Hand-over after the visit to the quarry's crusher hall

The customer needs a pedestal rock breaker boom: a fixed arm with a breaking hammer, on its own tower, with its hydraulic power unit. Oversize rock bridges the mouths of two jaw crushers several times a shift, and men now clear it with bars. We expect to sell 40 a year to plants like this one.

What it has to do:
- Hold the tool upright, with its point 1 m above the floor, anywhere from 2.5 to 4.5 m from the pedestal's centre line.
- Stretched out, touch rock at 6 m, 2.5 m above the floor, and rake it back.
- Work over an arc of 200 degrees. The mouths are 120 degrees apart; swing between them within 15 s.
- Press the upright tool down with 15 kN. Strike with at least 1,000 J, 500 times a minute.

The site:
- A strip of floor 5.5 by 2.4 m on a concrete slab that takes anchors.
- Mud and spillage build up. Whatever needs daily tending must stand at least 2 m above the floor, outside the arm's working sweep, with guarding to ISO 14122-3.
- The hall crane lifts 3 t.
- Supply is 380 V, 50 Hz, for a main drive of 37 kW. Dust and hosing down: IP55.

Safety:
- The operator walks about to see into both mouths.
- Anyone on the floor or at the service level can stop the machine, and entering that level stops it.
- The arm stays where it is if power, control signal or a hose is lost.

Price: our works cost should stay under 70,000 euros, without erection. The customer compares us with a second-hand excavator on a plinth, so there is no room for tooling that 40 a year cannot pay back.

**Design reasoning**

**What the two mouths ask of the arm**

The tool stands about 1.94 m below its bracket pins. With its point 1 m above the floor, the arm's last pin is 2.94 m up, and it has to cover 2 m of radius there. The load cases are the 15 kN push at 4.5 m and at 2.5 m, the arm's own weight at full stretch, and a jammed tool pulled at full pressure.

**Where the pump stands**

On the floor the power unit would sit in mud. On the turret it would add 650 kg to the slewing mass, and nobody could tend it outside the sweep. So it gets a fixed deck in line with the tower, 2,230 mm up, with a 600 mm walkway beside it and about 1.1 m in front of the cabinet. The tower is 2,950 mm high, of 200 mm square legs with diagonals, and puts the boom's foot pin 3,810 mm above the floor.

Lifting a jammed tool can put 96 kN m on the tower. The worst leg then lifts with 96/2 · √(1/1.51² + 1/1.13²) = 53 kN before dead weight, so each foot has four M24 anchors. Raking at the same time adds 38 kN m at the floor per 10 kN of pull; legs and anchors must be worked out with both, and the slab's strength asked for.

**A cranked boom and a dipper**

A telescopic arm would need sliding faces in rock dust. I take an excavator's layout: boom 3,300 mm, dipper 1,740 mm, hammer.

A straight boom is simpler to weld, but the lift cylinders do not fit it. With the boom level and the rod pin 1,355 mm along, the pin would be 1,100 mm from the cylinder's base; a cylinder of 735 mm stroke closes only to 1,150 mm. The crank raises that pin 612 mm above the line between the end pins.

The boom is a box 212 mm wide with 16 mm sides and flanges. The 15 kN push at 4.5 m gives at most about 30 MPa along its tapering front half: at the neck, 31 kN m on 1.08 million mm³. I keep it low because the long welds see a hammer's repeated load. The jammed tool and the welds' fatigue are still to be worked out.

**Cylinders that hold what they lift**

One lift cylinder of equal force needs a 113 mm bore and lugs on the belly. Two of 80 mm push on the ends of one pin through the box, and share caps, heads, glands and pistons with the tilt cylinder. The cost aim decides for the pair.

- Pressing at 4.5 m: 15 kN · 4.52 m = 68 kN m, less 21 kN m from the hammer's weight. On a 0.47 m lever and 6,126 mm² of rod-side area that takes about 161 bar of the 180 available, without counting the weight of boom and dipper.
- Lifting: 181 kN on 0.47 m gives 85 kN m, against roughly 55 kN m from the arm's own weight at full stretch.
- Dipper, bore 90 mm: at 4.5 m it needs 19 kN m and has 50; at 2.5 m it needs 11 and has 21.
- Buckling: a 50 mm rod over the lift cylinder's whole extended 1,885 mm carries 175 kN, against 126 kN at 250 bar.
- Barrels have 6 mm walls: 25 · 90/12 = 188 MPa in the largest, in S355.

A holding valve sits directly on each cylinder, and steel line runs from it to the rod end. No hose lies between valve and cylinder.

**Tilting through 166 degrees**

Raking wants the hammer both stretched out and curled in. A cylinder acting directly on the bracket would keep only cos 83° = 12 % of its lever at each end of 166 degrees. Two side links and an H-link keep the lever useful. The pins are 50 mm, of hardened 42CrMo4, in case-hardened bushes.

**Swinging past half a turn**

A cylinder on a crank runs out of lever before 180 degrees. I buy a ball slewing ring with internal teeth and drive it with a braked planetary motor: 5,500 N m · 46/11 = 23 kN m. The worst ring screw sees 4 · 96/(30 · 0.536) = 24 kN, well within the preload of an M16 at 280 N m, 280/(0.2 · 16) = 88 kN.

Two switches and a fixed cam end the working arc at 240 degrees. There the arm's centre line passes about 0.3 m outside the deck's nearest corner, and the hammer's flank 0.11 m.

**The hammer in its box**

An open hammer between side plates is lighter, but leaves tie rods and valve to falling rock. Mine lies in a welded box on acetal pads and rubber buffers. A 25 kg piston at an estimated 9.5 m/s carries ½ · 25 · 9.5² = 1,130 J. It needs 90 L/min, which sizes the pump: at 200 bar that is 30 kW of oil and about 35 kW at the shaft, inside the 37 kW drive if the pump's efficiency is at least 81 %, which its maker must confirm.

**Through the pedestal**

Hoses wound round the pedestal would limit the turn and chafe. A rotary union with eight slip rings carries supply, return, 24 V and the stop loop. It comes out downward with the turret in place. Over the boom the lines are steel pipe in clamps; hoses bridge the joints and feed the cylinders. The hammer's pipes have a 20 mm bore, so 90 L/min runs at 4.8 m/s.

A radio console lets the operator walk about. The console, the cabinet, a floor station and the deck gate share one two-channel stop loop. Opening it cuts the valve coils, dumps the pump's flow and drops the motor.

**Cut plate at forty a year**

Cast knees and brackets would save welding, but 40 a year does not pay for their patterns. Boom, dipper, turret and housing are laser-, plasma- or flame-cut S355 plate, welded; flanges are rolled or bent. Frames are sawn hollow section. Welding moves plate, so pin bores are cut in line afterwards and both ring seats are milled afterwards, each with a 5 mm pilot that centres the ring. Pins, rods, glands and pistons are turned. Ring, slew drive, union, valve bank, holding valves, radio and pump set are bought.

**Putting it up and getting at it**

The pedestal, ring and turret are bolted, so the lifts can be split: tower with deck about 2,100 kg, arm with hammer 2,058 + 480 = 2,538 kg, dry power unit 650 kg. Tower first, then pedestal, ring, turret, boom, lift cylinders, dipper, links and hammer; then power unit and hoses. The pins drive out sideways, and the tank has a 240 mm hatch.

**Check against the brief**

- Upright tool, 2.5 to 4.5 m: met, 2.2 to 5.0 m with the point 1 m above the floor.
- 6 m at 2.5 m height: met, 6.7 m. Raking back: the dipper's 115 degrees give the travel; the pull has to be worked out.
- Arc of 200 degrees: met, 240.
- 120 degrees in 15 s: 10 s at 12 degrees a second, plus starting and stopping; to be timed.
- 15 kN push: met at both ends of the range.
- 1,000 J, 500 a minute: estimated at 1,100 J and 630; to be tested.
- Floor strip: met, 4.84 by 2.07 m.
- Service level: met for power unit and cabinet, 2.23 m; missed for the arm's grease nipples, which move with it. An automatic greaser on the turret must feed them and the turret's own, with a separate pump of chisel paste for the hammer's tool bushes, and be filled from the deck; its place and its lines over the joints have to be worked out, and add to the cost. Keeping out of the sweep depends on the slew's stopping distance, against 0.11 m; to be worked out and tested, and the arc shortened if need be.
- ISO 14122-3: met round the deck. The rails are 1,100 mm high with 100 mm toe boards, and the bought gate's top is at 1,103 mm; with its top bar 30 mm lower it would fall 27 short. A middle bar divides the gate's opening, which would be 565 mm high without it, against the 500 allowed. Under 300 N/m a post bends about 18 mm, of 30 allowed.
- Crane: met, 2.54 t by estimate.
- 380 V, 37 kW: met by the motor; the pump's efficiency is open.
- IP55: met for motor, starter and floor station; to be confirmed for fan, console, receiver, valve coils, switches and slip rings.
- Stopping and holding: provided for; to be tested. The only floor button is 3.6 m behind the pedestal; each mouth needs one too.
- 70,000 euros: not costed; every piece has to be priced before release. Cut plate, shared cylinder parts and bought drives serve it.

Weak spots, all open:
- A cylinder run out at full speed may meet its gland with an estimated 310 kN. That is 362 MPa in the rod's thread relief, close to yield for C45. It depends on the spool stops being set properly. A rod that tears there drops the arm, so all rods are of quenched and tempered 42CrMo4, which yields at 650 MPa. From a lift cylinder the same 310 kN, 32 mm outside the boss, would bend the 50 mm knee pin at about 810 MPa, and a gland's eight screws clamp with only about 280 kN; each cylinder's blow must be worked out before release, and cushioned if it is that hard.
- The hammer hoses bend at R 125 against a limit of 120; to be measured on the first arm, and rerouted if tighter.
- The turret is greased from the tower top, which has no rail of its own. A fall from there is 2.95 m, so the greaser has to end that climb. The model that follows still lacks the greaser, and can't be released without it.

design.py (build123d, millimetres) builds the pieces and their assembly, and ends with product, the parts list, where each made piece names the folder of its shop programs. Its other words: bodies: what moves as one, the first standing still; joins: how the copies of a body hold; joints: a tree, each at 0 in the pose drawn; stops: copies that meet at the end of a range; loops: pins that close a linkage; couples: gears, screws, belts and cables; cables: drawn only; order: each copy with the way it comes from, and how far; show: about six seconds of the product at work; stands: false if it is held, hung or bolted down; mounted: what a wall, door or bench holds; digs: goes into the ground; yearly: how many are made in a year; spec: the ratings, loads, sizes and flows of such a product; drives: what moves each axis; tools: tool points with their payload; tolerances: datums, sizes and fits that matter, by piece. Part 1 of 6:

FILE: design.py
"""Pedestal rock breaker boom on its tower, with box hammer and hydraulic power unit."""
import math
from collections import namedtuple

from build123d import *


# Outlines run anticlockwise: (x, y) is a corner, (x, y, r) a rounded corner, Round(x, y, r) an arc about that centre.
Round = namedtuple("Round", "x y r")
# Turned pieces: (diameter, z) along outside and bore, and (diameter, from, to) for each groove, inside recess and round-cornered cove.
Turned = namedtuple("Turned", "outside bore grooves recesses coves", defaults=((), (), (), ()))
# Hydraulic cylinders: their four diameters.
Ram = namedtuple("Ram", "bore rod barrel head")

# ---------------------------------------------------------------- links and pose
BOOM_LENGTH, DIPPER_LENGTH, SIDE_LINK_LENGTH, H_LINK_LENGTH = 3300, 1740, 360, 300
SLEW_ANGLE, BOOM_ANGLE, DIPPER_ANGLE, TILT_ANGLE = 6, 26.5, -103.5, -111
BOOM_RANGE, DIPPER_RANGE, TILT_RANGE = (-61, 41), (-39, 76), (-8, 158)  # each ends where its cylinder does
PRESSURE, HAMMER_PRESSURE, HOLDING_PRESSURE = 200, 180, 250  # bar, as the relief valves are set
FIT, PRESS, WELD_GAP, SQUEEZE = 0.1, 0.08, 0.15, 1  # running play, interference, gap round a welded boss, give of a seal's lip
COVE = 1.5  # radius in the corners of hardened pieces
PITCHES = {8: 1.25, 10: 1.5, 12: 1.75, 16: 2, 20: 2.5}
CLEAR = {8: 9, 10: 11, 12: 13.5, 16: 17.5, 20: 22}
G_HALF, G_THREE_QUARTER, PIPE_PITCH = 20.955, 26.441, 1.814  # ISO 228 ports G1/2 and G3/4
G_SUCTION, SUCTION_PITCH = 47.803, 2.309  # ISO 228 port G1 1/2
# Hoses, by their outside diameters. To cylinders and slew motor: EN 857 2SC, DN 10 (least bend radius 90) and DN 12 (130).
# Supply, return and hammer: compact hose ISO 18752, DN 19, 280 bar (120); the hammer's has an armoured cover.
RAM_HOSE, ARCH_HOSE, MAIN_HOSE, HAMMER_HOSE = 18, 22, 26, 28

# ---------------------------------------------------------------- tower and deck
TOWER_HEIGHT = 2950
TOWER_X, TOWER_Y, TOWER_LIP, TOWER_PLATE = 1710, 1330, 35, 20
SERVICE_HOLE, CAP_PLATE = 350, 4  # the rotary union comes out downward through the top plate
LEG, BEAM, BRACE = (200, 200, 6), (100, 200, 6), (80, 80, 4)  # hollow sections: width, height, wall
BEAM_INSET, CROSS_BEAM_X, RAIL_Z, BRACE_RISE = 15, 250, 1480, 1070
BRACE_START = 110  # from the rail's middle to the foot of a diagonal
TOWER_FOOT, FOOT_PLATE, ANCHOR_PITCH, ANCHOR_HOLE = 360, 20, 280, 26  # for M24 anchors
DECK_Z, DECK_LENGTH, DECK_PLATE, WALKWAY = 2230, 2950, 6, 600  # the deck's far end, and the walkway behind the power unit
DECK_BEAM, DECK_POST, DECK_FOOT = (80, 120, 4), (100, 100, 4), 220
DECK_POSTS_X, DECK_JOISTS_X = (1560, 3560), (910, 1330, 1825, 2320, 2800, 3280, 3760)
KNEE_BRACE_RUN = 650
LEG_X, LEG_Y = (TOWER_X - LEG[0]) / 2, (TOWER_Y - LEG[0]) / 2
SPAN_X, SPAN_Y = TOWER_X - 2 * LEG[0], TOWER_Y - 2 * LEG[0]
GIRDERS_Y, DECK_END = (-LEG_Y, LEG_Y, LEG_Y + WALKWAY), TOWER_X / 2 + DECK_LENGTH
GUARD_TUBE, GUARD_HEIGHT, GUARD_RAILS, TOE_BOARD = (30, 30, 3), 1100, 3, (100, 4)
LONG_BAY, SHORT_BAY, GUARD_CORNER, DECK_MARGIN = 1100, 650, (DECK_JOISTS_X[0], -570), 25
GUARD_POSTS_X = [GUARD_CORNER[0], *(GUARD_CORNER[0] + SHORT_BAY + k * LONG_BAY for k in range(3))]
GUARD_POSTS_Y = [GUARD_CORNER[1], GUARD_CORNER[1] + LONG_BAY, GUARD_CORNER[1] + LONG_BAY + SHORT_BAY]
LADDER_STEPS, GATE_Z, GATE_TUBE, GATE_PIN, GATE_HINGE = 8, (500, 1090), 25, 12, (-36, -55)  # the deck is the top step
GATE_HOOP, GATE_SWITCH_Z, GATE_TAB = 50, 660, (44, 40, 8)  # the hoop ends that far from the other post's middle, where a switch looks at it
STATION_Z, STATION_SIZE, STATION_SCREWS, STATION_PLATE = 1300, (80, 80, 60), 110, (70, 140, 12)  # the stop button at floor level
TRAY_Z, TRAY_SIZE, TRAY_SHEET = 900, (180, 300), 3  # under it, for the operator's console: depth, width
DECK_CABLES_AT, DECK_GROMMET = (2490, -195), (50, 60, 74)  # bore, hole, flange
FEED_CLAMPS_X, FEED_CLAMPS_Y = 820, (10, -150)  # on the tower's edge they take the weight and pull of the return and supply hoses

# ---------------------------------------------------------------- pedestal and slewing ring; heights from the tower's top
DRUM_D, DRUM_WALL, STOOL_HEIGHT, PEDESTAL_HEIGHT = 510, 25, 125, 104
RIBS, RIB_PLATE, RIB_FOOT_R, RIB_HEAD_R = 8, 12, 405, 300
FLANGE_D, FLANGE_PLATE, FLANGE_BORE, FLANGE_CIRCLE, FLANGE_BOLTS = 640, 25, 420, 584, 20
SEAT_D, SEAT_BORE, SEAT_PLATE = 612, 450, 35  # its rim leaves room for a socket of 44 on the outer ring's bolts
PILOT, PILOT_PLAY = 5, 0.2  # both seats of the ring are milled this deep after welding, and the step centres it
HOSE_WINDOW = (30, 18, 86)  # degrees wide, from and to in height
GROMMET_X, GROMMET_WIDTH, GROMMET_SHEET = 234, 125, 12
FEED_D, FEED_BORE, FEED_SHANK, FEED_HEX, FEED_THREAD = 35, 16, 200, (36, 30), 21  # the union's two ports are led out through the drum, to where a spanner reaches
BONDED_SEAL = (34.9, 2.5, 27)  # G3/4: outside, thickness, bore
WINDOW_LINES = ((30, 46, FEED_D), (-30, 46, FEED_D), (0, 72, 14))  # return, supply and 24 V: across, height over the floor, diameter
RING_D, RING_RACE, RING_BALL, RING_HEIGHT, RING_STEP, RING_GAP = 700, 600, 30, 80, 10, 2
RING_OUTER_CIRCLE, RING_INNER_CIRCLE, RING_BOLTS, RING_SPIGOT = 660, 536, 30, 580  # the bolts are class 10.9, set to 280 N m
MODULE, RING_TEETH, PINION_TEETH, TOOTH_SHIFT, BACKLASH = 10, 46, 11, 0.5, 0.5
DRIVE_OFFSET = MODULE * (RING_TEETH - PINION_TEETH) / 2
DRIVE_SPIGOT, DRIVE_FLANGE, DRIVE_CIRCLE, DRIVE_BOLTS, DRIVE_SHAFT, DRIVE_TOP = 150, (245, 20), 214, 10, 80, 330
DRIVE_TORQUE, DRIVE_NOSE = 5500, 40  # N m at the pinion; length of the spigot
KEY_HOLE_AT = (0, -RING_INNER_CIRCLE / 2)  # plugged way to the inner ring's screws
GEAR_NIPPLES = (-120, -25, 25, 120)  # degrees round the deck; they stand over the ring's teeth, and grease them as the turret turns
# The arm is kept off the deck: it slews only while the switch of that direction sees a cam that stands still on the union.
SLEW_LIMITS, SWITCH_CIRCLE, SWITCH_ANGLE, SWITCH_SPREAD = (-105, 135), 176, 90, 40
CAM_D, CAM_HUB, CAM_PLATE, CAM_CIRCLE, CAM_FLANGE = 200, 144, 6, 126, 20
SWITCH_D, SWITCH_THREAD, SWITCH_LENGTH, SWITCH_GAP = 18, 80, 125, 4  # M18 x 1; the length is taken over its plug
UNION_D, UNION_SPINDLE, UNION_CIRCLE, UNION_FLANGE, UNION_LENGTH, UNION_PAD = 130, 100, 164, 15, 215, (70, 94, 44)
UNION_HATCH, UNION_PLATE_D, UNION_PLATE, UNION_PLATE_CIRCLE, DRAIN_HOLE = 260, 330, 20, 296, (-115, 0, 20)
UNION_TOP_PORTS = ((-14, 26), (-14, -26))
SPINDLE_SEAL, SPINDLE_SEAL_Z = (120, 12), 29  # outside and width of the shaft seal that shuts the gear's room, and its place in the deck
ARM_HOLES, ARM_PLATE, ARM_LIFT, PEG_X, PEG = ((34, 17), (34, -17)), 10, 2, 82, (20, 25)  # the torque arm's fork lies loosely round a peg
PEDESTAL_Z = STOOL_HEIGHT + FLANGE_PLATE
RING_Z = PEDESTAL_Z + FLANGE_PLATE + PEDESTAL_HEIGHT + SEAT_PLATE - PILOT
TURRET_Z = RING_Z + RING_STEP + RING_HEIGHT - PILOT

# ---------------------------------------------------------------- pivots
PIN, ELBOW_PIN, FOOT_PIN = 50, 60, 70
BUSH = {PIN: (60, 50), ELBOW_PIN: (75, 60), FOOT_PIN: (85, 70)}  # outside, length
BOSS_D = {PIN: 90, ELBOW_PIN: 100, FOOT_PIN: 110}
COLLAR_D, COLLAR_LENGTH = {PIN: 80, ELBOW_PIN: 100, FOOT_PIN: 100}, 30
SEAL_WIDTH, SHIM, SIDE_GAP, PIN_PROUD, PIN_HEAD = 4, 1.5, 2, 4, (64, 8)
EYE_WIDTH, LINK_WIDTH, FOOT_WIDTH, EAR_PLATE, FORK_PLATE = 60, 208, 282, 20, 45  # widths
LUG_Z, EAR_Z, CHEEK_Z = EYE_WIDTH / 2 + SIDE_GAP, LINK_WIDTH / 2 + SIDE_GAP, FOOT_WIDTH / 2 + SIDE_GAP
TOOLING_HOLE = 7  # to screw wide plates to the boring table
CROSS_HOLE, NIPPLE, GREASE_WAY, GREASE_OUTLET = 12.5, 10, 9, 5  # grease nipples M10 x 1
RETAINER_PLATE, RETAINER_SCREWS, RETAINER_HOLE = 8, 32, 16

# ---------------------------------------------------------------- turret; x forward, y up from the tower's top
TURRET_PLATE, CHEEK_PLATE, CHEEK_BOSS = 45, 25, 35
DECK_TOP = TURRET_Z + TURRET_PLATE
FOOT_AT, LIFT_AT, LIFT_Z = (-20, 860), (295, 500), 200
SHELF_Y, SHELF_X, SHELF_WIDTH, SHELF_PLATE = 630, (-570, -362), 360, 12
CHEEK = ((-305, DECK_TOP), (300, DECK_TOP), Round(*LIFT_AT, 58), (215, 556, 40), (130, 720, 200), Round(*FOOT_AT, 75), (-115, 765, 30), (-360, 760, 20),
         (-360, SHELF_Y), (-540, SHELF_Y), (-540, 605), (-385, 565, 40))
CHEEK_WINDOW, CHEEK_TUBE_AT, CHEEK_TUBE, CHEEK_TUBE_PROUD = ((0, 525), 90, 115, 15), (58, 690), (76, 10), 6
LIFT_LUG = ((80, DECK_TOP), (238, DECK_TOP), Round(*LIFT_AT, 50), (80, 465))
WEB_X, WEB_HEIGHT, WEB_PLATE, WEB_WINDOW = 112, 240, 20, (190, 150, 50)
BANK_AT, BANK_SIZE, BANK_SECTION, BANK_SCREWS = -455, (130, 320, 120), 48, (100, 270)
BANK_PORT_X, TEE_PITCH, BANK_END_PORT, TANK_PORTS_X = 28, 28, 20, 20
RECEIVER_AT, RECEIVER_SIZE, RECEIVER_SCREWS = (-200, 684), (145, 125, 85), 170
RECEIVER_SOCKETS, RECEIVER_SOCKET = ((-54, 20), (-54, 48)), (14.5, 30)  # M12, underneath, for the slew switches

# ---------------------------------------------------------------- boom; x from the foot pin to the elbow pin
BOOM_WIDTH, BOOM_PLATE, BOOM_LIP, DOUBLER_PLATE = 2 * EAR_Z, 16, 10, 10
BOOM_BACK = ((-35, 56), (1240, 865, 690), (3020, 208))
BOOM_BELLY = ((3130, 1), (1425, 435, 900), (22, -62))
BOOM_TIP, BOOM_END_X = ((3150, 60, 30), (3075, 188, 20)), 2970  # behind the fork plates the sides run on past the end plate, as far as the dipper's swing allows
KNEE_AT, BOOM_LUG_AT, BOOM_NOSE = (1355, 612), (1880, 735), Round(-8, -4, 63)
KNEE_BOLT_ANGLE = -50  # the cross bolts lie square to the lift cylinders, where the pin is least stressed
KNEE_FLANGE, KNEE_BOSS_D, KNEE_BOSS_LENGTH, KNEE_TUBE = (150, 10), 100, 90, (114, 6)
UPPER_DOUBLER = ((2825, 165, 15), (2735, 285, 60), (1590, 708, 130), (1560, 435, 110), (2700, 135, 60))
LOWER_DOUBLER = ((150, 62, 15), (335, 76, 60), (1215, 388, 110), (1110, 720, 150), (270, 212, 60))
FOOT_DOUBLER_X = (172, 112)  # where it ends on the belly and on the back
FORK_BELLY_X, FORK_BACK_X = (2885, 3155), (2940, 3215)  # the fork plates lie between the flanges' lips, and are welded all round their lap, with a 10 throat
FORK_TOOLING = ((2960, 140), (3200, 60))
BOOM_LUG_FOOT = (-260, 85)  # along the back, from the pin
BOOM_BULKHEADS = ((700, 1, 0), (1900, 0, 1), (2500, 0, 1))  # x, and the straights of belly and back that it stands between
BULKHEAD_PLATE, BULKHEAD_CLIP, BACKING = 10, 30, (25, 4)

# ---------------------------------------------------------------- dipper; x from the elbow pin to the tip pin
DIPPER_WIDTH, DIPPER_PLATE, DIPPER_LIP = 190, 14, 8
DIPPER_BACK = ((-366, 255), (-110, 378, 200), (DIPPER_LENGTH, 55))
DIPPER_BELLY = ((DIPPER_LENGTH, -55), (-20, -68, 120), (-288, 95, 200), DIPPER_BACK[0])
HEEL_AT, TILT_LUG_AT, LINK_AT = (-420, 180), (250, 411), (1510, 0)
HEEL_R, LUG_R, TILT_LUG_FOOT, HEEL_TOOLING = 65, 50, (-260, 85), ((-372, 222), (-338, 108))
DIPPER_BULKHEADS = ((330, 0, 1), (1050, 0, 1))
WEAR_BAR, WEAR_BAR_X, WEAR_BAR_PITCH = (12, 20), (1160, 1620), 70
LINK_END_R, LINK_WAIST, H_BAR_PLATE, H_BAR_DEPTH, H_BAR_Z, H_WEB_AT = 45, 52, 25, 60, 48, 190
H_NIPPLE_Z = 11  # between the inner seal and the bush

# ---------------------------------------------------------------- cylinders
SMALL, LARGE = Ram(80, 50, 92, 124), Ram(90, 56, 102, 134)
RAM, STROKE = {"Lift": SMALL, "Dipper": LARGE, "Tilt": SMALL}, {"Lift": 735, "Dipper": 775, "Tilt": 600}
EYE_R, BASE_NECK, ROD_NECK = 45, 75, 105
BASE_NECK_WIDTH, ROD_NECK_WIDTH, EYE_FACING, EYE_SCREW_X, EYE_SCREW_LENGTH = 52, 60, 2, 85, 12  # the rod is screwed into its eye, and locked by a set screw
CAP_LENGTH, CAP_SPIGOT, CAP_RECESS, CAP_PORT_Z, HEAD_LENGTH, HEAD_PORT_Z, HEAD_SOCKET, GLAND_LAP = 50, 5, 3, 25, 57, 18, 14, 3
HEAD_RELIEF, BARREL_LEAD = 4, 7.5  # the head is bored wider than the barrel, so the piston's seal passes the port untouched and enters on a 15 degree lead-in
CAP_BEVEL, CAP_ROOT = 3, 1  # cap and barrel are both bevelled, to a V through the whole wall, which is welded on the cap's spigot as a backing
CUSHION_D, CUSHION_LENGTH, CUSHION_GAP = 20, 20, 0.5  # the piston's nose throttles the outflow over the last of the inward stroke
PISTON_LENGTH, PISTON_FLOOR, SET_SCREW_Z, SET_SCREW_LENGTH = 60, 10, 36, 20  # the thread is blind, so no oil passes along it
SPANNER_HOLES, SPANNER_CIRCLE = (10, 12), 54  # for a face spanner with four pins: with the eye held on a pin, both ends of the rod are drawn up to 700 N m
GLAND_FLANGE, GLAND_NOSE, GLAND_SCREWS, ROD_CLEAR = 22, 23, 8, 15  # the gland stops the outward stroke; its screws are class 10.9, set to 70 N m
ROD_THREAD, ROD_PITCH, ROD_CORE, ROD_STUB, ROD_RELIEF = 36, 2, 33.8, 44, 5
SPOT_D, SPOT_DEPTH, PORT_DEPTH, OIL_WAY, VALVE_AXIS, ELBOW_HEIGHT = 34, 4, 14, 12, 36, 20
VALVE_PORT, VALVE_WAY, VALVE_PORT_PITCH = Vector(-27, 0, 47), Vector(-1, 0, 1).normalized(), 29  # the hoses leave the holding valve at 45 degrees, away from the barrel
BAND_AT, LINE_D = {"Lift": 400, "Dipper": 560, "Tilt": 420}, 16  # the band clamp that steadies the rod side's line, from the base pin
BAND, BAND_BLOCK, BAND_GAP, BAND_LUG, BAND_SCREW = (25, 3), 30, 2, (8, 22), 13  # width and thickness; its lugs' thickness and length, and their screws, from the barrel
GLAND_SPIGOT = HEAD_LENGTH + GLAND_LAP
GLAND_LENGTH = GLAND_SPIGOT + GLAND_FLANGE + GLAND_NOSE
FLOOR_Z = BASE_NECK + CAP_LENGTH + CAP_SPIGOT
DEAD_LENGTH = FLOOR_Z + PISTON_LENGTH + GLAND_LENGTH + ROD_CLEAR + ROD_NECK
# Seal grooves: depth, from, to.
PISTON_SEAL, WEAR_BANDS, GLAND_RING = (7.75, 20, 26.3), ((1.5, 5, 15), (1.5, 45, 55)), (3.3, 45, 51.3)
BACKUP = 1.5  # an O-ring under working pressure has a back-up ring behind it, in the same groove
ROD_SEAL, WIPER = (5, 70, 78), (5, GLAND_LENGTH - 7, GLAND_LENGTH)

# ---------------------------------------------------------------- hammer; x along the tool from the bracket's pins, y toward the valve side
TIP_PIN_Y, LINK_PIN_Y, EAR_R, EAR_TOOLING = 170, -95, 55, ((70, -80), (70, 155))
BRACKET_X, BRACKET_PLATE, BRACKET_Y, BRACKET_WIDTH = 110, 20, (-155, 210), 384
BRACKET_BOLTS_Y, BRACKET_BOLTS_Z = (-81, -37, 37, 87, 170), 162  # clear of the ears' and gussets' welds; class 10.9, set to 550 N m on wedge-locking washers
DOWEL, DOWELS_AT = 16, ((190, -80), (190, 80))  # both plates are faced after welding, bolted together and reamed as one, and left bare where they meet
CELL_Y, CELL_Z, PAD, PAD_PLAY, WALL, BUFFER, NOSE_PLATE = 200, 180, 12, 0.5, 12, 25, 25
FLANGE_X = BRACKET_X + BRACKET_PLATE
HOUSING_X, NOSE_X = FLANGE_X + BRACKET_PLATE, 1160
INSIDE_Y, INSIDE_Z, RAISED_Y = CELL_Y / 2 + PAD + PAD_PLAY, CELL_Z / 2 + PAD + PAD_PLAY, 182
OUTSIDE_Y, OUTSIDE_Z = INSIDE_Y + WALL, INSIDE_Z + WALL
FRONT_WALL = ((600, RAISED_Y - WALL), (738, RAISED_Y - WALL, 36), (815, INSIDE_Y, 48), (NOSE_X, INSIDE_Y))
ROUND_WINDOW, LONG_WINDOW = ((315, 100), 40), ((475, 128), 76, 30)
GUSSETS_Y, GUSSET_LENGTH, GUSSET_PLATE = (-118, 0, 124), 150, 10
NOSE_LIP, NOSE_BAND, NOSE_BAND_PLATE = 15, 45, 10
GUARD_X, GUARD_Y, GUARD_SHEET, GUARD_SCREWS = (240, 590), (160, 230), 3, ((275, 171), (555, 171))
BUFFER_SQUEEZE, CELL_END_X = 2, NOSE_X - BUFFER
BACK_HEAD_X, BODY_X, FRONT_HEAD_X = FLANGE_X + BUFFER - BUFFER_SQUEEZE, 330, 770
TIE_RODS, TIE_DEPTH, TIE_THREAD, TIE_SUNK = (148, 128), 35, 45, 2
TIE_WAIST, TIE_WAIST_LENGTH, TIE_TAPER = 16.5, 60, 6  # each runs out into a waist, which takes the stretch off its last turn
TIE_POCKET, LOCK_WASHER = (44, 28), (39, 21.4, 3.4)  # the nuts lie sunk in the back head, on pairs of wedge-locking washers
CELL_SPIGOT, HOIST_X, HOIST_DEPTH = (120, 10), 83, 27  # the cylinder is centred in the front head; M16 eye bolts draw the cell
GAS_D, GAS_DEPTH, GAS_VALVE_X, GAS_SEAT, BUSH_FLANGE = 130, 154, 265, (156.5, 3.2), (146, 10)
LAND_D, LOWER_D, UPPER_D, GALLERY_D, HAMMER_FIT, DASHPOT_GAP = 90, 82, 80, 110, 0.06, 0.2
SEAL_BUSH_FIT, SEAL_BUSH_BORE = 0.04, 80.15  # only the cylinder guides the piston: the bush carries the seals, and clears it by more than it and the piston can stand off centre
SEAL_BUSH_RELIEF = 0.5  # under the bush's nose, so that it seats on its flange alone
STRIKE_X, PISTON_TOP_X, LANDS_X, BALANCING_X = 870, 285, ((478, 505), (565, 656)), (486, 495, 590, 610, 630)
SEAL_BUSH_X, CHAMBER_X, GUIDE_X = 375, 403, 690  # ends of the upper chamber, and floor of the dashpot that stops a blank blow
P1_X, P2_X, P3_X, P4_X = 660, 563, 536, 389  # supply, pilot, drain and switched galleries
GALLERY_Z, SUPPLY_PORT_Z, DRAIN_PORT_Z = 46, 36, -42  # the valve block's two long galleries, and their ports, which pass inside the tie rods
LEAK_X, LEAK_WAY, BUSH_STEP = (349, 707), 6, (116, 5)  # oil that passes the guides is drained to the return, ahead of each pack of seals
MAIN_WAY, DRAIN_WAY, SMALL_WAY, PILOT_WAY, SUPPLY_WIDTH = 24, 18, 12, 10, 30  # at the blow the oil from under the lands passes the main way at 23 m/s
TOOL_D, TOOL_TIP_X, TOOL_HEAD, TOOL_POINT, TOOL_TRAVEL, TOOL_WEAR = 75, 1940, (64, 60), 200, 40, 8  # the flats leave room for the thrust cone to wear
UPPER_BUSH, LOWER_BUSH, BUSH_PIN_AT = (100, 910, 1010), (110, 1060, 1185), (-58, 1098)  # outside, from, to; the lower one is pinned
RETAINER_X, RETAINER_D, RETAINER_Z, STOP_PIN_D, STOP_PIN_Y, ACCESS_HOLE, DRIFT_HOLE = 1037, 25, 40, 16, 63, 26, 18
TOOL_NIPPLE_X, VENT_X, VENT_D = 1017, 810, 6
VALVE_X, VALVE_HEIGHT, VALVE_WIDTH, VALVE_RELIEF = (290, 735), 60, 144, (333, 1.5)  # it lies on the cylinder's ground face, and stands clear of the back head
VALVE_SCREWS_X, VALVE_SCREWS_Z = (411, 505, 600, 688), 25
SPOOL_D, PLUNGER_D, STEMS, SPOOL_WAIST, SPOOL_FIT, SPOOL_STROKE, SPOOL_STEP_X = 28, 32, (14, 18), 14, 0.04, 16, 470  # spool and plunger only abut, so each follows its own bore
# Toward each end of the stroke a land closes over the port that the oil leaves by, the spool's over the bias way and the plunger's over the pilot way: they come onto the plugs cushioned
SPOOL_X, PLUNGER_X = (329, 374, 428, 478), (526, 566)  # upper land, waist and lower land; head
# The oil stands all round the spool, in ring galleries for supply, switched port and drain, and in the lands' balancing grooves; so it presses it to no side.
RING_GALLERY_D, RING_GALLERIES = 40, ((340, 366), (376, 402), (420, 440))
SPOOL_GROOVES, PLUNGER_GROOVES = (348, 354, 360, 440, 448, 456), (534, 545, 556)
PLUGS = {14: (1.5, 12, 3), 22: (1.5, 14, 4), 27: (2, 16, 4), 30: (1.5, 16, 4), 36: (1.5, 16, 5)}  # DIN 908: pitch, length of thread, height of collar
SPOOL_PLUGS = (30, 36)
# Bias, supply, drain, and the vent between spool and plunger: x, side drilled from, bore, plug.
VALVE_CROSSINGS = ((318, 1, SMALL_WAY, 14), (353, 1, MAIN_WAY, 27), (430, -1, DRAIN_WAY, 22), (478, -1, SMALL_WAY, 14))
PAD_SIZE, PADS_X, PAD_RIM, PAD_FRAME = (50, 150), (194, 1095), 12, 6  # each pad lies in a welded frame
BRIDGE_PLATE, BRIDGE_LUG, BRIDGE_SCREW_Z = 20, 26, 87  # the upper pad of the open side lies on a bridge, which is slid in after the cell
ELBOW_NECK, ELBOW_FERRULE = 24, 55

# ---------------------------------------------------------------- pipes
PIPE_D, HAMMER_PIPE_D, PIPE_WALL, PIPE_BEND, PIPE_STUB, PIPE_KICK = 20, 25, 2.5, 60, 120, 25
PIPE_HEIGHT, DIPPER_PIPE_HEIGHT, PIPE_PAIR, PIPES_Z = 28, 40, 36, 82
# Neighbouring pipes end at different places and turn off the plate, so that each nut takes a spanner: x of the foot, and of the end or last bend.
TILT_PIPE_X, HAMMER_PIPE_X, SHORT_PIPES_X = (440, 2860), (365, 2690), (290, 366)
SHORT_PIPE_TURN, SHORT_PIPE_RUNS = 24, (50, 140)  # the dipper cylinder's pipes follow the knee for so many degrees, and run on that far
SADDLE_LENGTH, SADDLE_PLATE, SADDLE_GAP, CAP_GAP, SADDLE_CAP = 68, 20, 5, 1, 20
LOWER_SADDLES_X, KNEE_SADDLE_TURN, UPPER_SADDLES_X = (560, 790), 20, (2125, 2600)
FORK_CLAMP_X, FORK_CLAMP_Z, FORK_CLAMP_HEIGHT = 3150, 140, 50
DIPPER_PIPE = ((543, 105), (555, 222, PIPE_BEND), (965, 150, PIPE_BEND), (1040, 100))
DIPPER_SADDLES = (0.25, 0.75)
UNION_NUTS = {PIPE_D: (36, 24), HAMMER_PIPE_D: (46, 27)}  # ISO 8434-1, 20S and 25S: across flats, length
UNION_LENGTH_OUT, UNION_GRIP, BALL_VALVE_LENGTH = 55, 16, 130

# ---------------------------------------------------------------- power unit; x from its tank end, z from the deck
UNIT_AT, UNIT_X, UNIT_Y, UNIT_HEIGHT, UNIT_TUBE = (1285, 90), 1080, 780, 980, (50, 50, 3)
UNIT_FOOT, UNIT_FOOT_PLATE, UNIT_BOLT_OUT = (120, 70), 10, 65
TANK_X, TANK_Z, TANK_SHEET, TANK_BEND, TANK_LID = (50, 610), (60, 548), 4, 6, 10
HATCH_Z, HATCH_BORE, HATCH_D, HATCH_CIRCLE, HATCH_SCREWS = 300, 240, 320, 284, 8
HATCH_RING, HATCH_GASKET, HATCH_SQUEEZE, HATCH_COVER = 15, 2, 0.3, 6
SUCTION_AT, DRAIN_AT, SHELF_HOSE_AT = (-90, 140), (250, 90), (960, -280)
SUCTION_SOCKET, DRAIN_SOCKET, SUCTION_HOSE = (65, 25), (45, 20), 48
EARTH_POINTS, EARTH_BOSS, LUG_SHEET, LUG_LENGTH = ((980, -200), (1290, 60)), (30, 20), 2, 42  # welded bosses, left bare, on the motor shelf and on the deck
MOTOR_X, MOTOR_Z, MOTOR_SHELF, MOTOR_D, MOTOR_LENGTH = 820, 380, 12, 396, 635  # IEC frame 200L
MOTOR_FLANGE, MOTOR_CIRCLE, MOTOR_SPIGOT, BELL_LENGTH = 400, 350, 300, 190  # IEC flange FF350
COOLER_AT, COOLER_SIZE, COOLER_SCREWS = (300, 200), (390, 90, 360), (340, 150)
FILTER_AT, RETURN_AT, FILTER_SCREWS, RETURN_BORE = (555, -260), (200, -120), 130, 100
RELIEF_PIPE, RELIEF_DEPTH = 25, 320  # the main relief valve spills through the lid, under the oil
DUMP_PORT, DUMP_THREAD, DUMP_LENGTH = (0, 45, 52), (27, 20, 2), 85  # a solenoid cartridge beside it spills the whole flow when its coil is dead
BREATHER_AT, LEVEL_AT = (480, -20), (370, -110)
CABINET_SIZE, CABINET_Z, CABINET_SCREWS, STRAP = (235, 680, 600), 355, (716, 540), (15, 60)
GLANDS = {"supply": -285, "shelf earth": -195, "level": -120, "dump": -60, "gate": 0, "deck earth": 60, "motor": 120, "fan": 220, "slip ring": 280}
GLAND_X, SIDE_GLAND_AT, SIDE_SOCKET_AT = 110, (80, 235), (65, -215)
ROOF_X, ROOF_SHEET, ROOF, ROOF_LIP = (-65, 1345), 3, ((-460, 968), (0, 1180, 12), (460, 968)), 30
GABLE_PLATE, GABLE_FOOT, ROOF_BOLTS, LIFTING_EYE = 6, (UNIT_Y, 15), 500, (60, 70, 26, 12)
ROOF_SLEEVE = (22, 4)


# ================================================================ geometry helpers
MIN = (Align.CENTER, Align.CENTER, Align.MIN)
MAX = (Align.CENTER, Align.CENTER, Align.MAX)
CUT = Mode.SUBTRACT


def way(angle):
    return Vector(math.cos(math.radians(angle)), math.sin(math.radians(angle)))


def heading(a, b):
    return math.degrees(math.atan2(b[1] - a[1], b[0] - a[0]))


def step(point, length, angle):
    return point[0] + length * way(angle).X, point[1] + length * way(angle).Y


def on_line(a, b, x):
    return x, a[1] + (b[1] - a[1]) * (x - a[0]) / (b[0] - a[0])


def beside(path, by):
    """The path moved to its left."""
    angles = [heading(a, b) for a, b in zip(path, path[1:])]
    out = []
    for p, before, after in zip(path, angles[:1] + angles, angles + angles[-1:]):
        turn = math.remainder(after - before, 360)
        out.append((*step(p, by / math.cos(math.radians(turn / 2)), before + turn / 2 + 90), *(r - math.copysign(1, turn) * by for r in p[2:])))
    return out


def eased(path, side):
    """The path as the edge of a plate that lies on that side of it (1: left): each arc stands back a little for the weld."""
    turns = [0, *(math.remainder(heading(b, c) - heading(a, b), 360) for a, b, c in zip(path, path[1:], path[2:])), 0]
    return [(*p[:2], *(r + side * math.copysign(0.5, t) / (1 / math.cos(math.radians(t / 2)) - 1) for r in p[2:])) for p, t in zip(path, turns)]


def outline(*nodes):
    """A flat face inside those corners and arcs."""
    radii = [n.r if isinstance(n, Round) else 0 for n in nodes]
    runs = [heading(a, b) + math.degrees(math.asin((ra - rb) / math.dist(a[:2], b[:2]))) for a, b, ra, rb in zip(nodes, nodes[1:] + nodes[:1], radii, radii[1:] + radii[:1])]
    arcs = []
    for node, r, before, after in zip(nodes, radii, runs[-1:] + runs, runs):
        centre, turn = Vector(*node[:2]), math.remainder(after - before, 360)
        if r:
            turn = (after - before) % math.copysign(360, r)
        elif node[2:]:
            r = math.copysign(node[2], turn)
            centre += way(before + turn / 2 + 90) * (r / math.cos(math.radians(turn / 2)))
        arcs.append([centre + way(before + turn * k - 90) * r for k in ((0, 0.5, 1) if r else (0,))])
    edges = []
    for arc, following in zip(arcs, arcs[1:] + arcs[:1]):
        edges += [Edge.make_three_point_arc(*arc)] if arc[1:] else []
        edges += [Edge.make_line(arc[-1], following[0])] if (arc[-1] - following[0]).length > 1e-6 else []
    return Face(Wire(edges))


def plate(nodes, t, holes=(), windows=()):
    """A flat piece on z = 0; holes: (x, y, diameter), windows: outlines."""
    with BuildPart() as part:
        extrude(outline(*nodes), t, dir=(0, 0, 1))
        for x, y, d in holes:
            with Locations((x, y)):
                Cylinder(d / 2, t, align=MIN, mode=CUT)
        for window in windows:
            extrude(outline(*window), t, dir=(0, 0, 1), mode=CUT)
    return part.part


def oblong(x0, x1, y0, y1, r=0):
    return tuple((x, y, r) if r else (x, y) for x, y in ((x0, y0), (x1, y0), (x1, y1), (x0, y1)))


def centred(length, width, r=0, at=(0, 0)):
    return oblong(at[0] - length / 2, at[0] + length / 2, at[1] - width / 2, at[1] + width / 2, r)


def corners(length, width):
    return [(x * length / 2, y * width / 2) for x in (-1, 1) for y in (-1, 1)]


def circle(d, count, start=0, at=(0, 0)):
    return [step(at, d / 2, start + 360 * k / count) for k in range(count)]


def sized(points, d):
    return [(*p, d) for p in points]


def disc(d, t, bore=0, holes=()):
    with BuildPart() as part:
        with BuildSketch():
            Circle(d / 2)
            for x, y, size in [(0, 0, bore)] * bool(bore) + list(holes):
                with Locations((x, y)):
                    Circle(size / 2, mode=CUT)
        extrude(amount=t)
    return part.part


def strip(path, t, width):
    """A bent plate that lies to the left of the path."""
    with BuildPart() as part:
        extrude(outline(*path, *beside(path, t)[::-1]), width / 2, both=True)
    return part.part


def hollow_section(size, length, mitres=(0, 0)):
    """A length of hollow section along z, with its ends mitred about y."""
    w, h, wall = size
    with BuildPart() as part:
        with BuildSketch(Plane.XY.offset(-w)):
            RectangleRounded(w, h, 2 * wall)
            RectangleRounded(w - 2 * wall, h - 2 * wall, wall, mode=CUT)
        extrude(amount=length + 2 * w)
        for z, mitre, keep in zip((0, length), mitres, (Keep.TOP, Keep.BOTTOM)):
            split(bisect_by=Plane((0, 0, z), z_dir=(-math.tan(math.radians(mitre)), 0, 1)), keep=keep)
    return part.part


def half_section(points):
    return Face(Wire.make_polygon([(d / 2, 0, z) for d, z in points]))


def turned(shape):
    bore = shape.bore or ((0, shape.outside[0][1]), (0, shape.outside[-1][1]))
    with BuildPart() as part:
        revolve(half_section([*shape.outside, *bore[::-1]]), Axis.Z)
        for d, a, b in shape.grooves:
            revolve(half_section(((d, a), (2 * d, a), (2 * d, b), (d, b))), Axis.Z, mode=CUT)
        for d, a, b in shape.coves:
            revolve(Plane.XZ * outline((d / 2, a, COVE), (2 * d, a), (2 * d, b), (d / 2, b, COVE)), Axis.Z, mode=CUT)
        for d, a, b in shape.recesses:
            revolve(half_section(((0, a), (d, a), (d, b), (0, b))), Axis.Z, mode=CUT)
    return part.part


def chamfered(d, z0, z1, c=1.0):
    """A diameter with both ends chamfered; a negative c gives a bore's lead-ins."""
    return (d - 2 * c, z0), (d, z0 + abs(c)), (d, z1 - abs(c)), (d - 2 * c, z1)


def rod(d, at, along, length):
    """A plain cylinder from a point in a direction: a stub to add, or a drilling to take away."""
    return Solid.make_cylinder(d / 2, length, Plane(at, z_dir=along))


def drilling(d, at, along, depth):
    """A drilled hole with the drill's point."""
    return [rod(d, at, along, depth), Solid.make_cone(d / 2, 0, 0.3 * d, Plane(Vector(at) + Vector(along) * depth, z_dir=along))]


def tapped_hole(d, at, along, depth, pitch=None):
    """The thread, and the tap drill's run-out behind it."""
    pitch = pitch or PITCHES[d]
    return [rod(d, at, along, depth), rod(round((d - pitch) * 20) / 20, at, along, depth + 2 * pitch)]


def hexagon(across, at, along, length):
    return Solid.extrude(Plane(at, z_dir=along) * Face(Wire.make_polygon(circle(across / math.cos(math.pi / 6), 6))), Vector(along).normalized() * length)


def hose_end(at, along, d=22, length=50):
    """A union nut and its crimped ferrule."""
    return [hexagon(d + 5, at, along, 16), rod(d + 2, at, along, length)]


def pipe(path, d):
    """A steel pipe along the path."""
    with BuildPart() as part:
        with BuildLine() as line:
            FilletPolyline(*[p[:2] for p in path], radius=[p[2] for p in path[1:-1]])
        with BuildSketch(Plane(path[0][:2], z_dir=way(heading(*path[:2])))):
            Circle(d / 2)
            Circle(d / 2 - PIPE_WALL, mode=CUT)
        sweep(path=line.wire())
    return part.part


def teeth(count, inner, outer, thicker):
    """Involute teeth at 20 degrees between two radii, the first on +x; thicker is added on the pitch circle."""
    pitch, pressure = MODULE * count / 2, math.radians(20)
    base = pitch * math.cos(pressure)
    involute = lambda r: math.tan(a := math.acos(min(base / r, 1))) - a
    half = lambda r: math.degrees((MODULE * (math.pi / 2 + 2 * TOOTH_SHIFT * math.tan(pressure)) + thicker) / (2 * pitch) + involute(pitch) - involute(r))
    radii = [max(inner, base) + (outer - max(inner, base)) * k / 4 for k in range(5)]
    edges = []
    for k in range(count):
        middle = 360 * k / count
        up, down = ([way(middle + side * half(r)) * r for r in radii[::-side]] for side in (-1, 1))
        feet = [way(middle - half(inner)) * inner, way(middle + half(inner)) * inner, way(middle + 360 / count - half(inner)) * inner]
        edges += [Edge.make_spline(up), Edge.make_line(up[-1], down[0]), Edge.make_spline(down), Edge.make_line(*feet[1:])]
        edges += [Edge.make_line(feet[0], up[0]), Edge.make_line(down[-1], feet[1])] if inner < base else []
    return Face(Wire(edges))


# ================================================================ tower and deck
def slant(run, rise):
    """Length and angle of a diagonal."""
    return math.hypot(run, rise), math.degrees(math.atan2(rise, run))


# Sawn hollow sections: section, length, mitres.
SAWN = {
    "Tower leg": (LEG, TOWER_HEIGHT - TOWER_PLATE - FOOT_PLATE),
    "Long beam": (BEAM, SPAN_X),
    "Short beam": (BEAM, SPAN_Y),
    "Cross beam": (BEAM, TOWER_Y - 2 * BEAM_INSET - 2 * BEAM[0]),
    "Long rail": (BRACE, SPAN_X),
    "Short rail": (BRACE, SPAN_Y),
    "Long diagonal": (BRACE, slant(SPAN_X, BRACE_RISE)[0], (slant(SPAN_X, BRACE_RISE)[1],) * 2),
    "Short diagonal": (BRACE, slant(SPAN_Y, BRACE_RISE)[0], (slant(SPAN_Y, BRACE_RISE)[1],) * 2),
    "Deck beam": (DECK_BEAM, DECK_LENGTH),
    "Deck joist": (DECK_BEAM, 2 * LEG_Y - DECK_BEAM[0]),
    "Walkway joist": (DECK_BEAM, WALKWAY - DECK_BEAM[0]),
    "Deck post": (DECK_POST, DECK_Z - DECK_PLATE - DECK_BEAM[1] - FOOT_PLATE),
    "Knee brace": (UNIT_TUBE, KNEE_BRACE_RUN * math.sqrt(2), (45, -45)),
    "Guard post": (GUARD_TUBE, GUARD_HEIGHT),
    "Long guard rail": (GUARD_TUBE, LONG_BAY - GUARD_TUBE[0]),
    "Short guard rail": (GUARD_TUBE, SHORT_BAY - GUARD_TUBE[0]),
    "Ladder stile": (GUARD_TUBE, DECK_Z + GUARD_HEIGHT - UNIT_FOOT_PLATE),
    "Ladder rung": (GUARD_TUBE, WALKWAY - GUARD_TUBE[0]),
    "Unit post": (UNIT_TUBE, UNIT_HEIGHT - UNIT_FOOT_PLATE),
    "Unit long rail": (UNIT_TUBE, UNIT_X - 2 * UNIT_TUBE[0]),
    "Unit cross rail": (UNIT_TUBE, UNIT_Y - 2 * UNIT_TUBE[0]),
    "Unit head rail": (UNIT_TUBE, UNIT_Y - 2 * UNIT_TUBE[0]),
    "Motor rail": (UNIT_TUBE, UNIT_X - UNIT_TUBE[0] - TANK_X[1]),
}


def make_tower_leg():
    return hollow_section(*SAWN["Tower leg"])


def make_long_beam():
    return hollow_section(*SAWN["Long beam"])


def make_short_beam():
    return hollow_section(*SAWN["Short beam"])


def make_cross_beam():
    return hollow_section(*SAWN["Cross beam"])


def make_long_rail():
    return hollow_section(*SAWN["Long rail"])


def make_short_rail():
    return hollow_section(*SAWN["Short rail"])


def make_long_diagonal():
    return hollow_section(*SAWN["Long diagonal"])


def make_short_diagonal():
    return hollow_section(*SAWN["Short diagonal"])


def make_deck_beam():
    return hollow_section(*SAWN["Deck beam"])


def make_deck_joist():
    return hollow_section(*SAWN["Deck joist"])


def make_walkway_joist():
    return hollow_section(*SAWN["Walkway joist"])


def make_guard_post():
    return hollow_section(*SAWN["Guard post"])


def make_long_guard_rail():
    return hollow_section(*SAWN["Long guard rail"])


def make_short_guard_rail():
    return hollow_section(*SAWN["Short guard rail"])


def make_ladder_stile():
    return hollow_section(*SAWN["Ladder stile"])


def make_ladder_rung():
    return hollow_section(*SAWN["Ladder rung"])


def make_deck_post():
    return hollow_section(*SAWN["Deck post"])


def make_knee_brace():
    return hollow_section(*SAWN["Knee brace"])


def make_unit_post():
    return hollow_section(*SAWN["Unit post"])


def make_unit_long_rail():
    return hollow_section(*SAWN["Unit long rail"])


def make_unit_cross_rail():
    return hollow_section(*SAWN["Unit cross rail"])


HEAD_RAIL_HOLES = [(0, UNIT_TUBE[1] / 2, (SAWN["Unit head rail"][1] + s * ROOF_BOLTS) / 2) for s in (-1, 1)]


def make_unit_head_rail():
    with BuildPart() as rail:
        add(hollow_section(*SAWN["Unit head rail"]))
        add([rod(ROOF_SLEEVE[0] + 2 * WELD_GAP, at, (0, -1, 0), UNIT_TUBE[1]) for at in HEAD_RAIL_HOLES], mode=CUT)
    return rail.part


def make_roof_sleeve():
    return disc(ROOF_SLEEVE[0], UNIT_TUBE[1], ROOF_SLEEVE[0] - 2 * ROOF_SLEEVE[1])  # keeps the bolt from crushing the rail


def make_beam_cap():
    return plate(centred(DECK_BEAM[0] - 4, DECK_BEAM[1] - 4, 6), CAP_PLATE)


def make_motor_rail():
    return hollow_section(*SAWN["Motor rail"])


def make_tower_foot():
    return plate(centred(TOWER_FOOT, TOWER_FOOT, 20), FOOT_PLATE, sized(corners(ANCHOR_PITCH, ANCHOR_PITCH) + [(0, 0)], ANCHOR_HOLE))


def make_tower_top():
    return plate(centred(TOWER_X + 2 * TOWER_LIP, TOWER_Y + 2 * TOWER_LIP, 20), TOWER_PLATE, [(0, 0, SERVICE_HOLE)])


def make_deck_foot():
    return plate(centred(DECK_FOOT, DECK_FOOT, 15), FOOT_PLATE, sized(corners(DECK_FOOT - 60, DECK_FOOT - 60) + [(0, 0)], CLEAR[20]))


UNIT_POSTS = [(UNIT_X / 2 + x, y) for x, y in corners(UNIT_X - UNIT_TUBE[0], UNIT_Y - UNIT_TUBE[0])]
UNIT_BOLTS = [(x + math.copysign(UNIT_BOLT_OUT, x - UNIT_X / 2), y) for x, y in UNIT_POSTS]


def make_deck_plate():
    holes = [(x + UNIT_AT[0], y + UNIT_AT[1], CLEAR[12]) for x, y in UNIT_BOLTS]
    return plate(oblong(TOWER_X / 2 + 10, DECK_END, -LEG_Y - DECK_MARGIN, LEG_Y), DECK_PLATE, [*holes, (*DECK_CABLES_AT, DECK_GROMMET[1])])


def make_walkway_plate():
    return plate(oblong(TOWER_X / 2 + 10, DECK_END, LEG_Y, GUARD_POSTS_Y[-1] + DECK_MARGIN), DECK_PLATE)


def make_post_cap():
    return plate(centred(GUARD_TUBE[0] - 2, GUARD_TUBE[1] - 2, 5), CAP_PLATE)


def make_long_toe_board():
    return plate(oblong(0, SAWN["Long guard rail"][1], 0, TOE_BOARD[0]), TOE_BOARD[1])


def make_short_toe_board():
    return plate(oblong(0, SAWN["Short guard rail"][1], 0, TOE_BOARD[0]), TOE_BOARD[1])


def make_gate_hinge():
    """The strap with its knuckles and sprung pin; origin on the pin, at the deck."""
    (low, high), reach = GATE_Z, -GATE_HINGE[1] - GUARD_TUBE[0] / 2
    with BuildPart() as strap:
        extrude(Plane.XY.offset(low - 40) * outline(*oblong(-15, GUARD_TUBE[0] / 2 - GATE_HINGE[0], reach - 6, reach)), high - low + 80, dir=(0, 0, 1))
        for z in (low - 40, high + 20):
            extrude(Plane.XY.offset(z) * outline(Round(0, 0, 15), (15, reach - 6), (-15, reach - 6)), 20, dir=(0, 0, 1))
        add(rod(GATE_PIN, (0, 0, low - 30), (0, 0, 1), high - low + 60))
    return strap.part


def make_gate_leaf():
    """A hoop with a middle bar, on a sleeve; its tongue lies against the other post, so it opens only onto the deck."""
    (low, high), reach, face = GATE_Z, SHORT_BAY + GATE_HINGE[1], -GATE_HINGE[0] - GUARD_TUBE[0] / 2
    with BuildPart() as leaf:
        with BuildLine() as hoop:
            FilletPolyline((0, 0, low), (0, GATE_HOOP - reach, low), (0, GATE_HOOP - reach, high), (0, 0, high), radius=75)
        with BuildSketch(Plane((0, 0, low), z_dir=(0, -1, 0))):
            Circle(GATE_TUBE / 2)
        sweep(path=hoop.wire())
        add(rod(GATE_TUBE + 5, (0, 0, low - 19.8), (0, 0, 1), high - low + 39.6))
        add(rod(GATE_TUBE - 5, (0, 0, (low + high) / 2), (0, -1, 0), reach - GATE_HOOP))
        extrude(Plane.XY.offset((low + high) / 2 - 20) * outline(*oblong(6, face, -reach - 10, GATE_HOOP + 5 - reach)), 40, dir=(0, 0, 1))
        add(rod(GATE_PIN + 0.2, (0, 0, 0), (0, 0, 1), 2 * high), mode=CUT)
    return leaf.part


def make_gate_tab():
    """Welded to the post; origin on the switch's axis."""
    (length, width, t), post = GATE_TAB, -GATE_HINGE[0] - GUARD_TUBE[0] / 2
    return plate(((post - length, -width / 2, 8), (post, -width / 2), (post, width / 2), (post - length, width / 2, 8)), t, [(0, 0, SWITCH_D)])

def make_safety_switch(seat):
    """Inductive, with its lock nut that far from the face that senses, and its plug."""
    with BuildPart() as switch:
        add([rod(SWITCH_D, (0, 0, 0), (0, 0, 1), SWITCH_THREAD), hexagon(24, (0, 0, seat), (0, 0, 1), 4), rod(14.5, (0, 0, 0), (0, 0, 1), SWITCH_LENGTH)])
    return switch.part


STATION_HOLES = circle(STATION_SCREWS, 2, 90)


def make_station_plate():
    return plate(centred(*STATION_PLATE[:2], 8), STATION_PLATE[2], sized(STATION_HOLES, 8))


def make_stop_station():
    with BuildPart() as box:
        Box(*STATION_SIZE, align=MIN)
        fillet(box.edges().filter_by(Axis.Z), 8)
        Box(30, STATION_SCREWS + 22, 4, align=MIN)
        add(rod(18, (STATION_SIZE[0] / 2, 0, STATION_SIZE[2] / 2), (1, 0, 0), 20))  # gland
        add(rod(28, (-STATION_SIZE[0] / 2, 0, STATION_SIZE[2] / 2), (-1, 0, 0), 16))  # key switch that resets the stop loop
        add([rod(CLEAR[8], (*p, 0), (0, 0, 1), 4) for p in STATION_HOLES], mode=CUT)
    return box.part


def make_deck_grommet():
    bore, hole, flange = DECK_GROMMET
    return turned(Turned(chamfered(flange, -DECK_PLATE - 4, 4, 2), chamfered(bore, -DECK_PLATE - 4, 4, -2), ((hole, -DECK_PLATE, 0),)))


TRAY = ((0, 60), (0, 0, 2 * TRAY_SHEET), (TRAY_SIZE[0], 0, 2 * TRAY_SHEET), (TRAY_SIZE[0], 30))


def make_console_tray():
    return strip(TRAY, TRAY_SHEET, TRAY_SIZE[1])


def make_transmitter():
    """The operator's belt console, with two joysticks and a stop button"""
    with BuildPart() as console:
        Box(280, 160, 110, align=MIN)
        fillet(console.edges().filter_by(Axis.Z) + console.edges().group_by(Axis.Z)[-1], 18)
        for x in (-80, 80):
            add([rod(44, (x, 0, 110), (0, 0, 1), 16), rod(10, (x, 0, 110), (0, 0, 1), 55), rod(24, (x, 0, 155), (0, 0, 1), 25)])
        add([rod(22, (0, 35, 110), (0, 0, 1), 16), rod(40, (0, 35, 126), (0, 0, 1), 12)])
    return console.part


# ================================================================ pedestal
def make_stool_drum():
    return disc(DRUM_D, STOOL_HEIGHT, DRUM_D - 2 * DRUM_WALL)


def make_stool_rib():
    root = DRUM_D / 2 + WELD_GAP
    return plate(((root + 15, 0), (RIB_FOOT_R, 0), (RIB_FOOT_R, 12), (RIB_HEAD_R, STOOL_HEIGHT), (root + 15, STOOL_HEIGHT), (root, STOOL_HEIGHT - 15), (root, 15)), RIB_PLATE)


FLANGE_HOLES, INNER_HOLES, OUTER_HOLES = circle(FLANGE_CIRCLE, FLANGE_BOLTS, 9), circle(RING_INNER_CIRCLE, RING_BOLTS), circle(RING_OUTER_CIRCLE, RING_BOLTS, 6)
UNION_HOLES, UNION_PLATE_HOLES, DRIVE_HOLES = circle(UNION_CIRCLE, 4, 45), circle(UNION_PLATE_CIRCLE, 4, 45), circle(DRIVE_CIRCLE, DRIVE_BOLTS, 18)


def make_stool_flange():
    return disc(FLANGE_D, FLANGE_PLATE, FLANGE_BORE, sized(FLANGE_HOLES, 20))


def make_pedestal_floor():
    return disc(FLANGE_D, FLANGE_PLATE, UNION_HATCH, sized(FLANGE_HOLES, CLEAR[20]) + sized(UNION_PLATE_HOLES, 12))


def make_union_plate():
    return disc(UNION_PLATE_D, UNION_PLATE, 0, [*sized(UNION_PLATE_HOLES, CLEAR[12]), *sized(UNION_HOLES, 12), DRAIN_HOLE])


def make_hose_grommet():
    """Fills the drum's window; the cable is pushed in through a slit."""
    _, low, high = HOSE_WINDOW
    with BuildPart() as grommet:
        add(plate(oblong(-GROMMET_WIDTH / 2, GROMMET_WIDTH / 2, low, high), GROMMET_SHEET, [(y, z, d + 0.5) for y, z, d in WINDOW_LINES]))
        with Locations((WINDOW_LINES[2][0], high)):
            Box(1, 2 * (high - WINDOW_LINES[2][1]), GROMMET_SHEET, align=MIN, mode=CUT)
    return grommet.part


def make_pedestal_drum():
    angle, low, high = HOSE_WINDOW
    with BuildPart() as drum:
        add(disc(DRUM_D, PEDESTAL_HEIGHT, DRUM_D - 2 * DRUM_WALL))
        with BuildSketch(Plane.XY.offset(low)):
            Polygon((0, 0), step((0, 0), DRUM_D, -angle / 2), step((0, 0), DRUM_D, angle / 2), align=None)
        extrude(amount=high - low, mode=CUT)
    return drum.part


SEAT_PILOT_D, DECK_PILOT_D = RING_SPIGOT + PILOT_PLAY, RING_RACE + RING_GAP - PILOT_PLAY
SEAT_TOOLING = circle((SEAT_D + RING_SPIGOT) / 2, 4, 45)
GEAR_NIPPLES_AT = [step((0, 0), MODULE * (RING_TEETH / 2 + TOOTH_SHIFT), a) for a in GEAR_NIPPLES]


def make_ring_seat():
    with BuildPart() as seat:
        add(disc(SEAT_D, SEAT_PLATE, SEAT_BORE, sized(INNER_HOLES, 16) + sized(SEAT_TOOLING, TOOLING_HOLE)))
        add(rod(SEAT_PILOT_D, (0, 0, SEAT_PLATE), (0, 0, -1), PILOT), mode=CUT)
    return seat.part


BALLS_Z, RING_COUNTERBORE = (RING_HEIGHT + RING_STEP) / 2, 18


def make_slewing_ring_inner():
    """With its teeth, its centring step, its row of balls and the lower lip seal."""
    pitch = MODULE * RING_TEETH / 2
    with BuildPart() as ring:
        add(turned(Turned(((RING_SPIGOT - 2, 0), (RING_SPIGOT, 1), (RING_SPIGOT, PILOT + 1), (RING_RACE - RING_GAP, PILOT + 1), (RING_RACE - RING_GAP, RING_HEIGHT)))))
        with Locations((0, 0, BALLS_Z)):
            Torus(RING_RACE / 2, RING_BALL / 2)
        with Locations((0, 0, RING_STEP - 3)):
            Cylinder(RING_RACE / 2 + 8, 2.8, align=MIN)
        extrude(teeth(RING_TEETH, pitch + MODULE * (TOOTH_SHIFT - 0.9), pitch + MODULE * (TOOTH_SHIFT + 1.25), 0), RING_HEIGHT, dir=(0, 0, 1), mode=CUT)
        with Locations(*[(*p, RING_HEIGHT) for p in INNER_HOLES]):
            CounterBoreHole(CLEAR[16] / 2, 13, RING_COUNTERBORE)
    return ring.part


def make_slewing_ring_outer():
    with BuildPart() as ring:
        add(turned(Turned(chamfered(RING_D, RING_STEP, RING_STEP + RING_HEIGHT, 2), chamfered(RING_RACE + RING_GAP, RING_STEP, RING_STEP + RING_HEIGHT, -1))))
        with Locations((0, 0, BALLS_Z)):
            Torus(RING_RACE / 2, RING_BALL / 2 + 0.15, mode=CUT)
        add([rod(CLEAR[16], (*p, 0), (0, 0, 1), 2 * RING_HEIGHT) for p in OUTER_HOLES], mode=CUT)
        add([rod(10, (*step((0, 0), RING_D / 2 - 1, a), BALLS_Z), way(a), 12) for a in (60, 180, 300)])  # grease nipples
    return ring.part


def make_slew_drive():
    """Planetary gearbox, spring brake, orbital motor and cross-port relief block; origin on the flange's underside."""
    d, t = DRIVE_FLANGE
    with BuildPart() as drive:
        add(turned(Turned(((DRIVE_SPIGOT - 4, -DRIVE_NOSE), (DRIVE_SPIGOT - FIT, 2 - DRIVE_NOSE), (DRIVE_SPIGOT - FIT, 0), (d, 0), (d, t), (180, t), (180, 60), (190, 64), (190, 140), (150, 150), (150, 205), (110, 212), (110, DRIVE_TOP - 8), (94, DRIVE_TOP)),
                          ((DRIVE_SHAFT + 0.1, -DRIVE_NOSE), (DRIVE_SHAFT + 0.1, 60), (120, 60), (120, 90), (0, 90), (0, DRIVE_TOP)))))
        with Locations((-62, 0, 255)):
            Box(50, 90, 70)
        for y in (-22, 22):
            add(hose_end((-72, y, 290), (0, 0, 1), RAM_HOSE, 40))
        add([rod(CLEAR[12], (*p, 0), (0, 0, 1), t) for p in DRIVE_HOLES], mode=CUT)
    return drive.part


def make_slew_pinion():
    """The drive's output: carrier, shaft and pinion."""
    pitch, top = MODULE * PINION_TEETH / 2, -DRIVE_NOSE - 6
    with BuildPart() as pinion:
        add(turned(Turned(((DRIVE_SHAFT, top), (DRIVE_SHAFT, 60.1), (119, 60.1), (119, 89.9)))))
        extrude(Plane.XY.offset(top) * teeth(PINION_TEETH, pitch + MODULE * (TOOTH_SHIFT - 1.25), pitch + MODULE * (TOOTH_SHIFT + 0.9), -BACKLASH), RING_HEIGHT, dir=(0, 0, -1))
    return pinion.part


UNION_TOP = DECK_TOP + ARM_LIFT - PEDESTAL_Z
UNION_PORTS = [(UNION_PAD[0], y, FLANGE_PLATE + z) for y, z, _ in WINDOW_LINES[:2]]
FEED_LENGTH, FEED_PORT, FEED_RELIEF, FEED_SOCKET = FEED_SHANK + FEED_HEX[1], 16, (23.5, -5, -2), FEED_THREAD + 1
FEED_SHAPE = Turned(((G_THREE_QUARTER - 3, -FEED_THREAD), (G_THREE_QUARTER, 1.5 - FEED_THREAD), (G_THREE_QUARTER, 0), (FEED_D, 0), (FEED_D, FEED_SHANK)), grooves=(FEED_RELIEF,))


CAM_MIDDLE, CAM_GAP = SWITCH_ANGLE + sum(SLEW_LIMITS) / 2, 360 - SWITCH_SPREAD - SLEW_LIMITS[1] + SLEW_LIMITS[0]
CAM_HOLES = circle(CAM_CIRCLE, 3, CAM_MIDDLE + 60)
SWITCHES_AT = [step((0, 0), SWITCH_CIRCLE / 2, SWITCH_ANGLE + s * SWITCH_SPREAD / 2) for s in (-1, 1)]
SWITCH_Z = PEDESTAL_Z + UNION_LENGTH + CAM_PLATE + SWITCH_GAP


def make_slew_cam():
    """Its gap passes under a switch when the arm comes to the deck."""
    with BuildPart() as cam:
        with BuildSketch():
            Circle(CAM_D / 2)
            Polygon((0, 0), *(step((0, 0), CAM_D, CAM_MIDDLE + s * CAM_GAP / 2) for s in (-1, 1)), align=None, mode=CUT)
            Circle(CAM_HUB / 2)
            Circle(UNION_SPINDLE / 2 + 4, mode=CUT)
            with Locations(*CAM_HOLES):
                Circle(CLEAR[8] / 2, mode=CUT)
        extrude(amount=CAM_PLATE)
    return cam.part
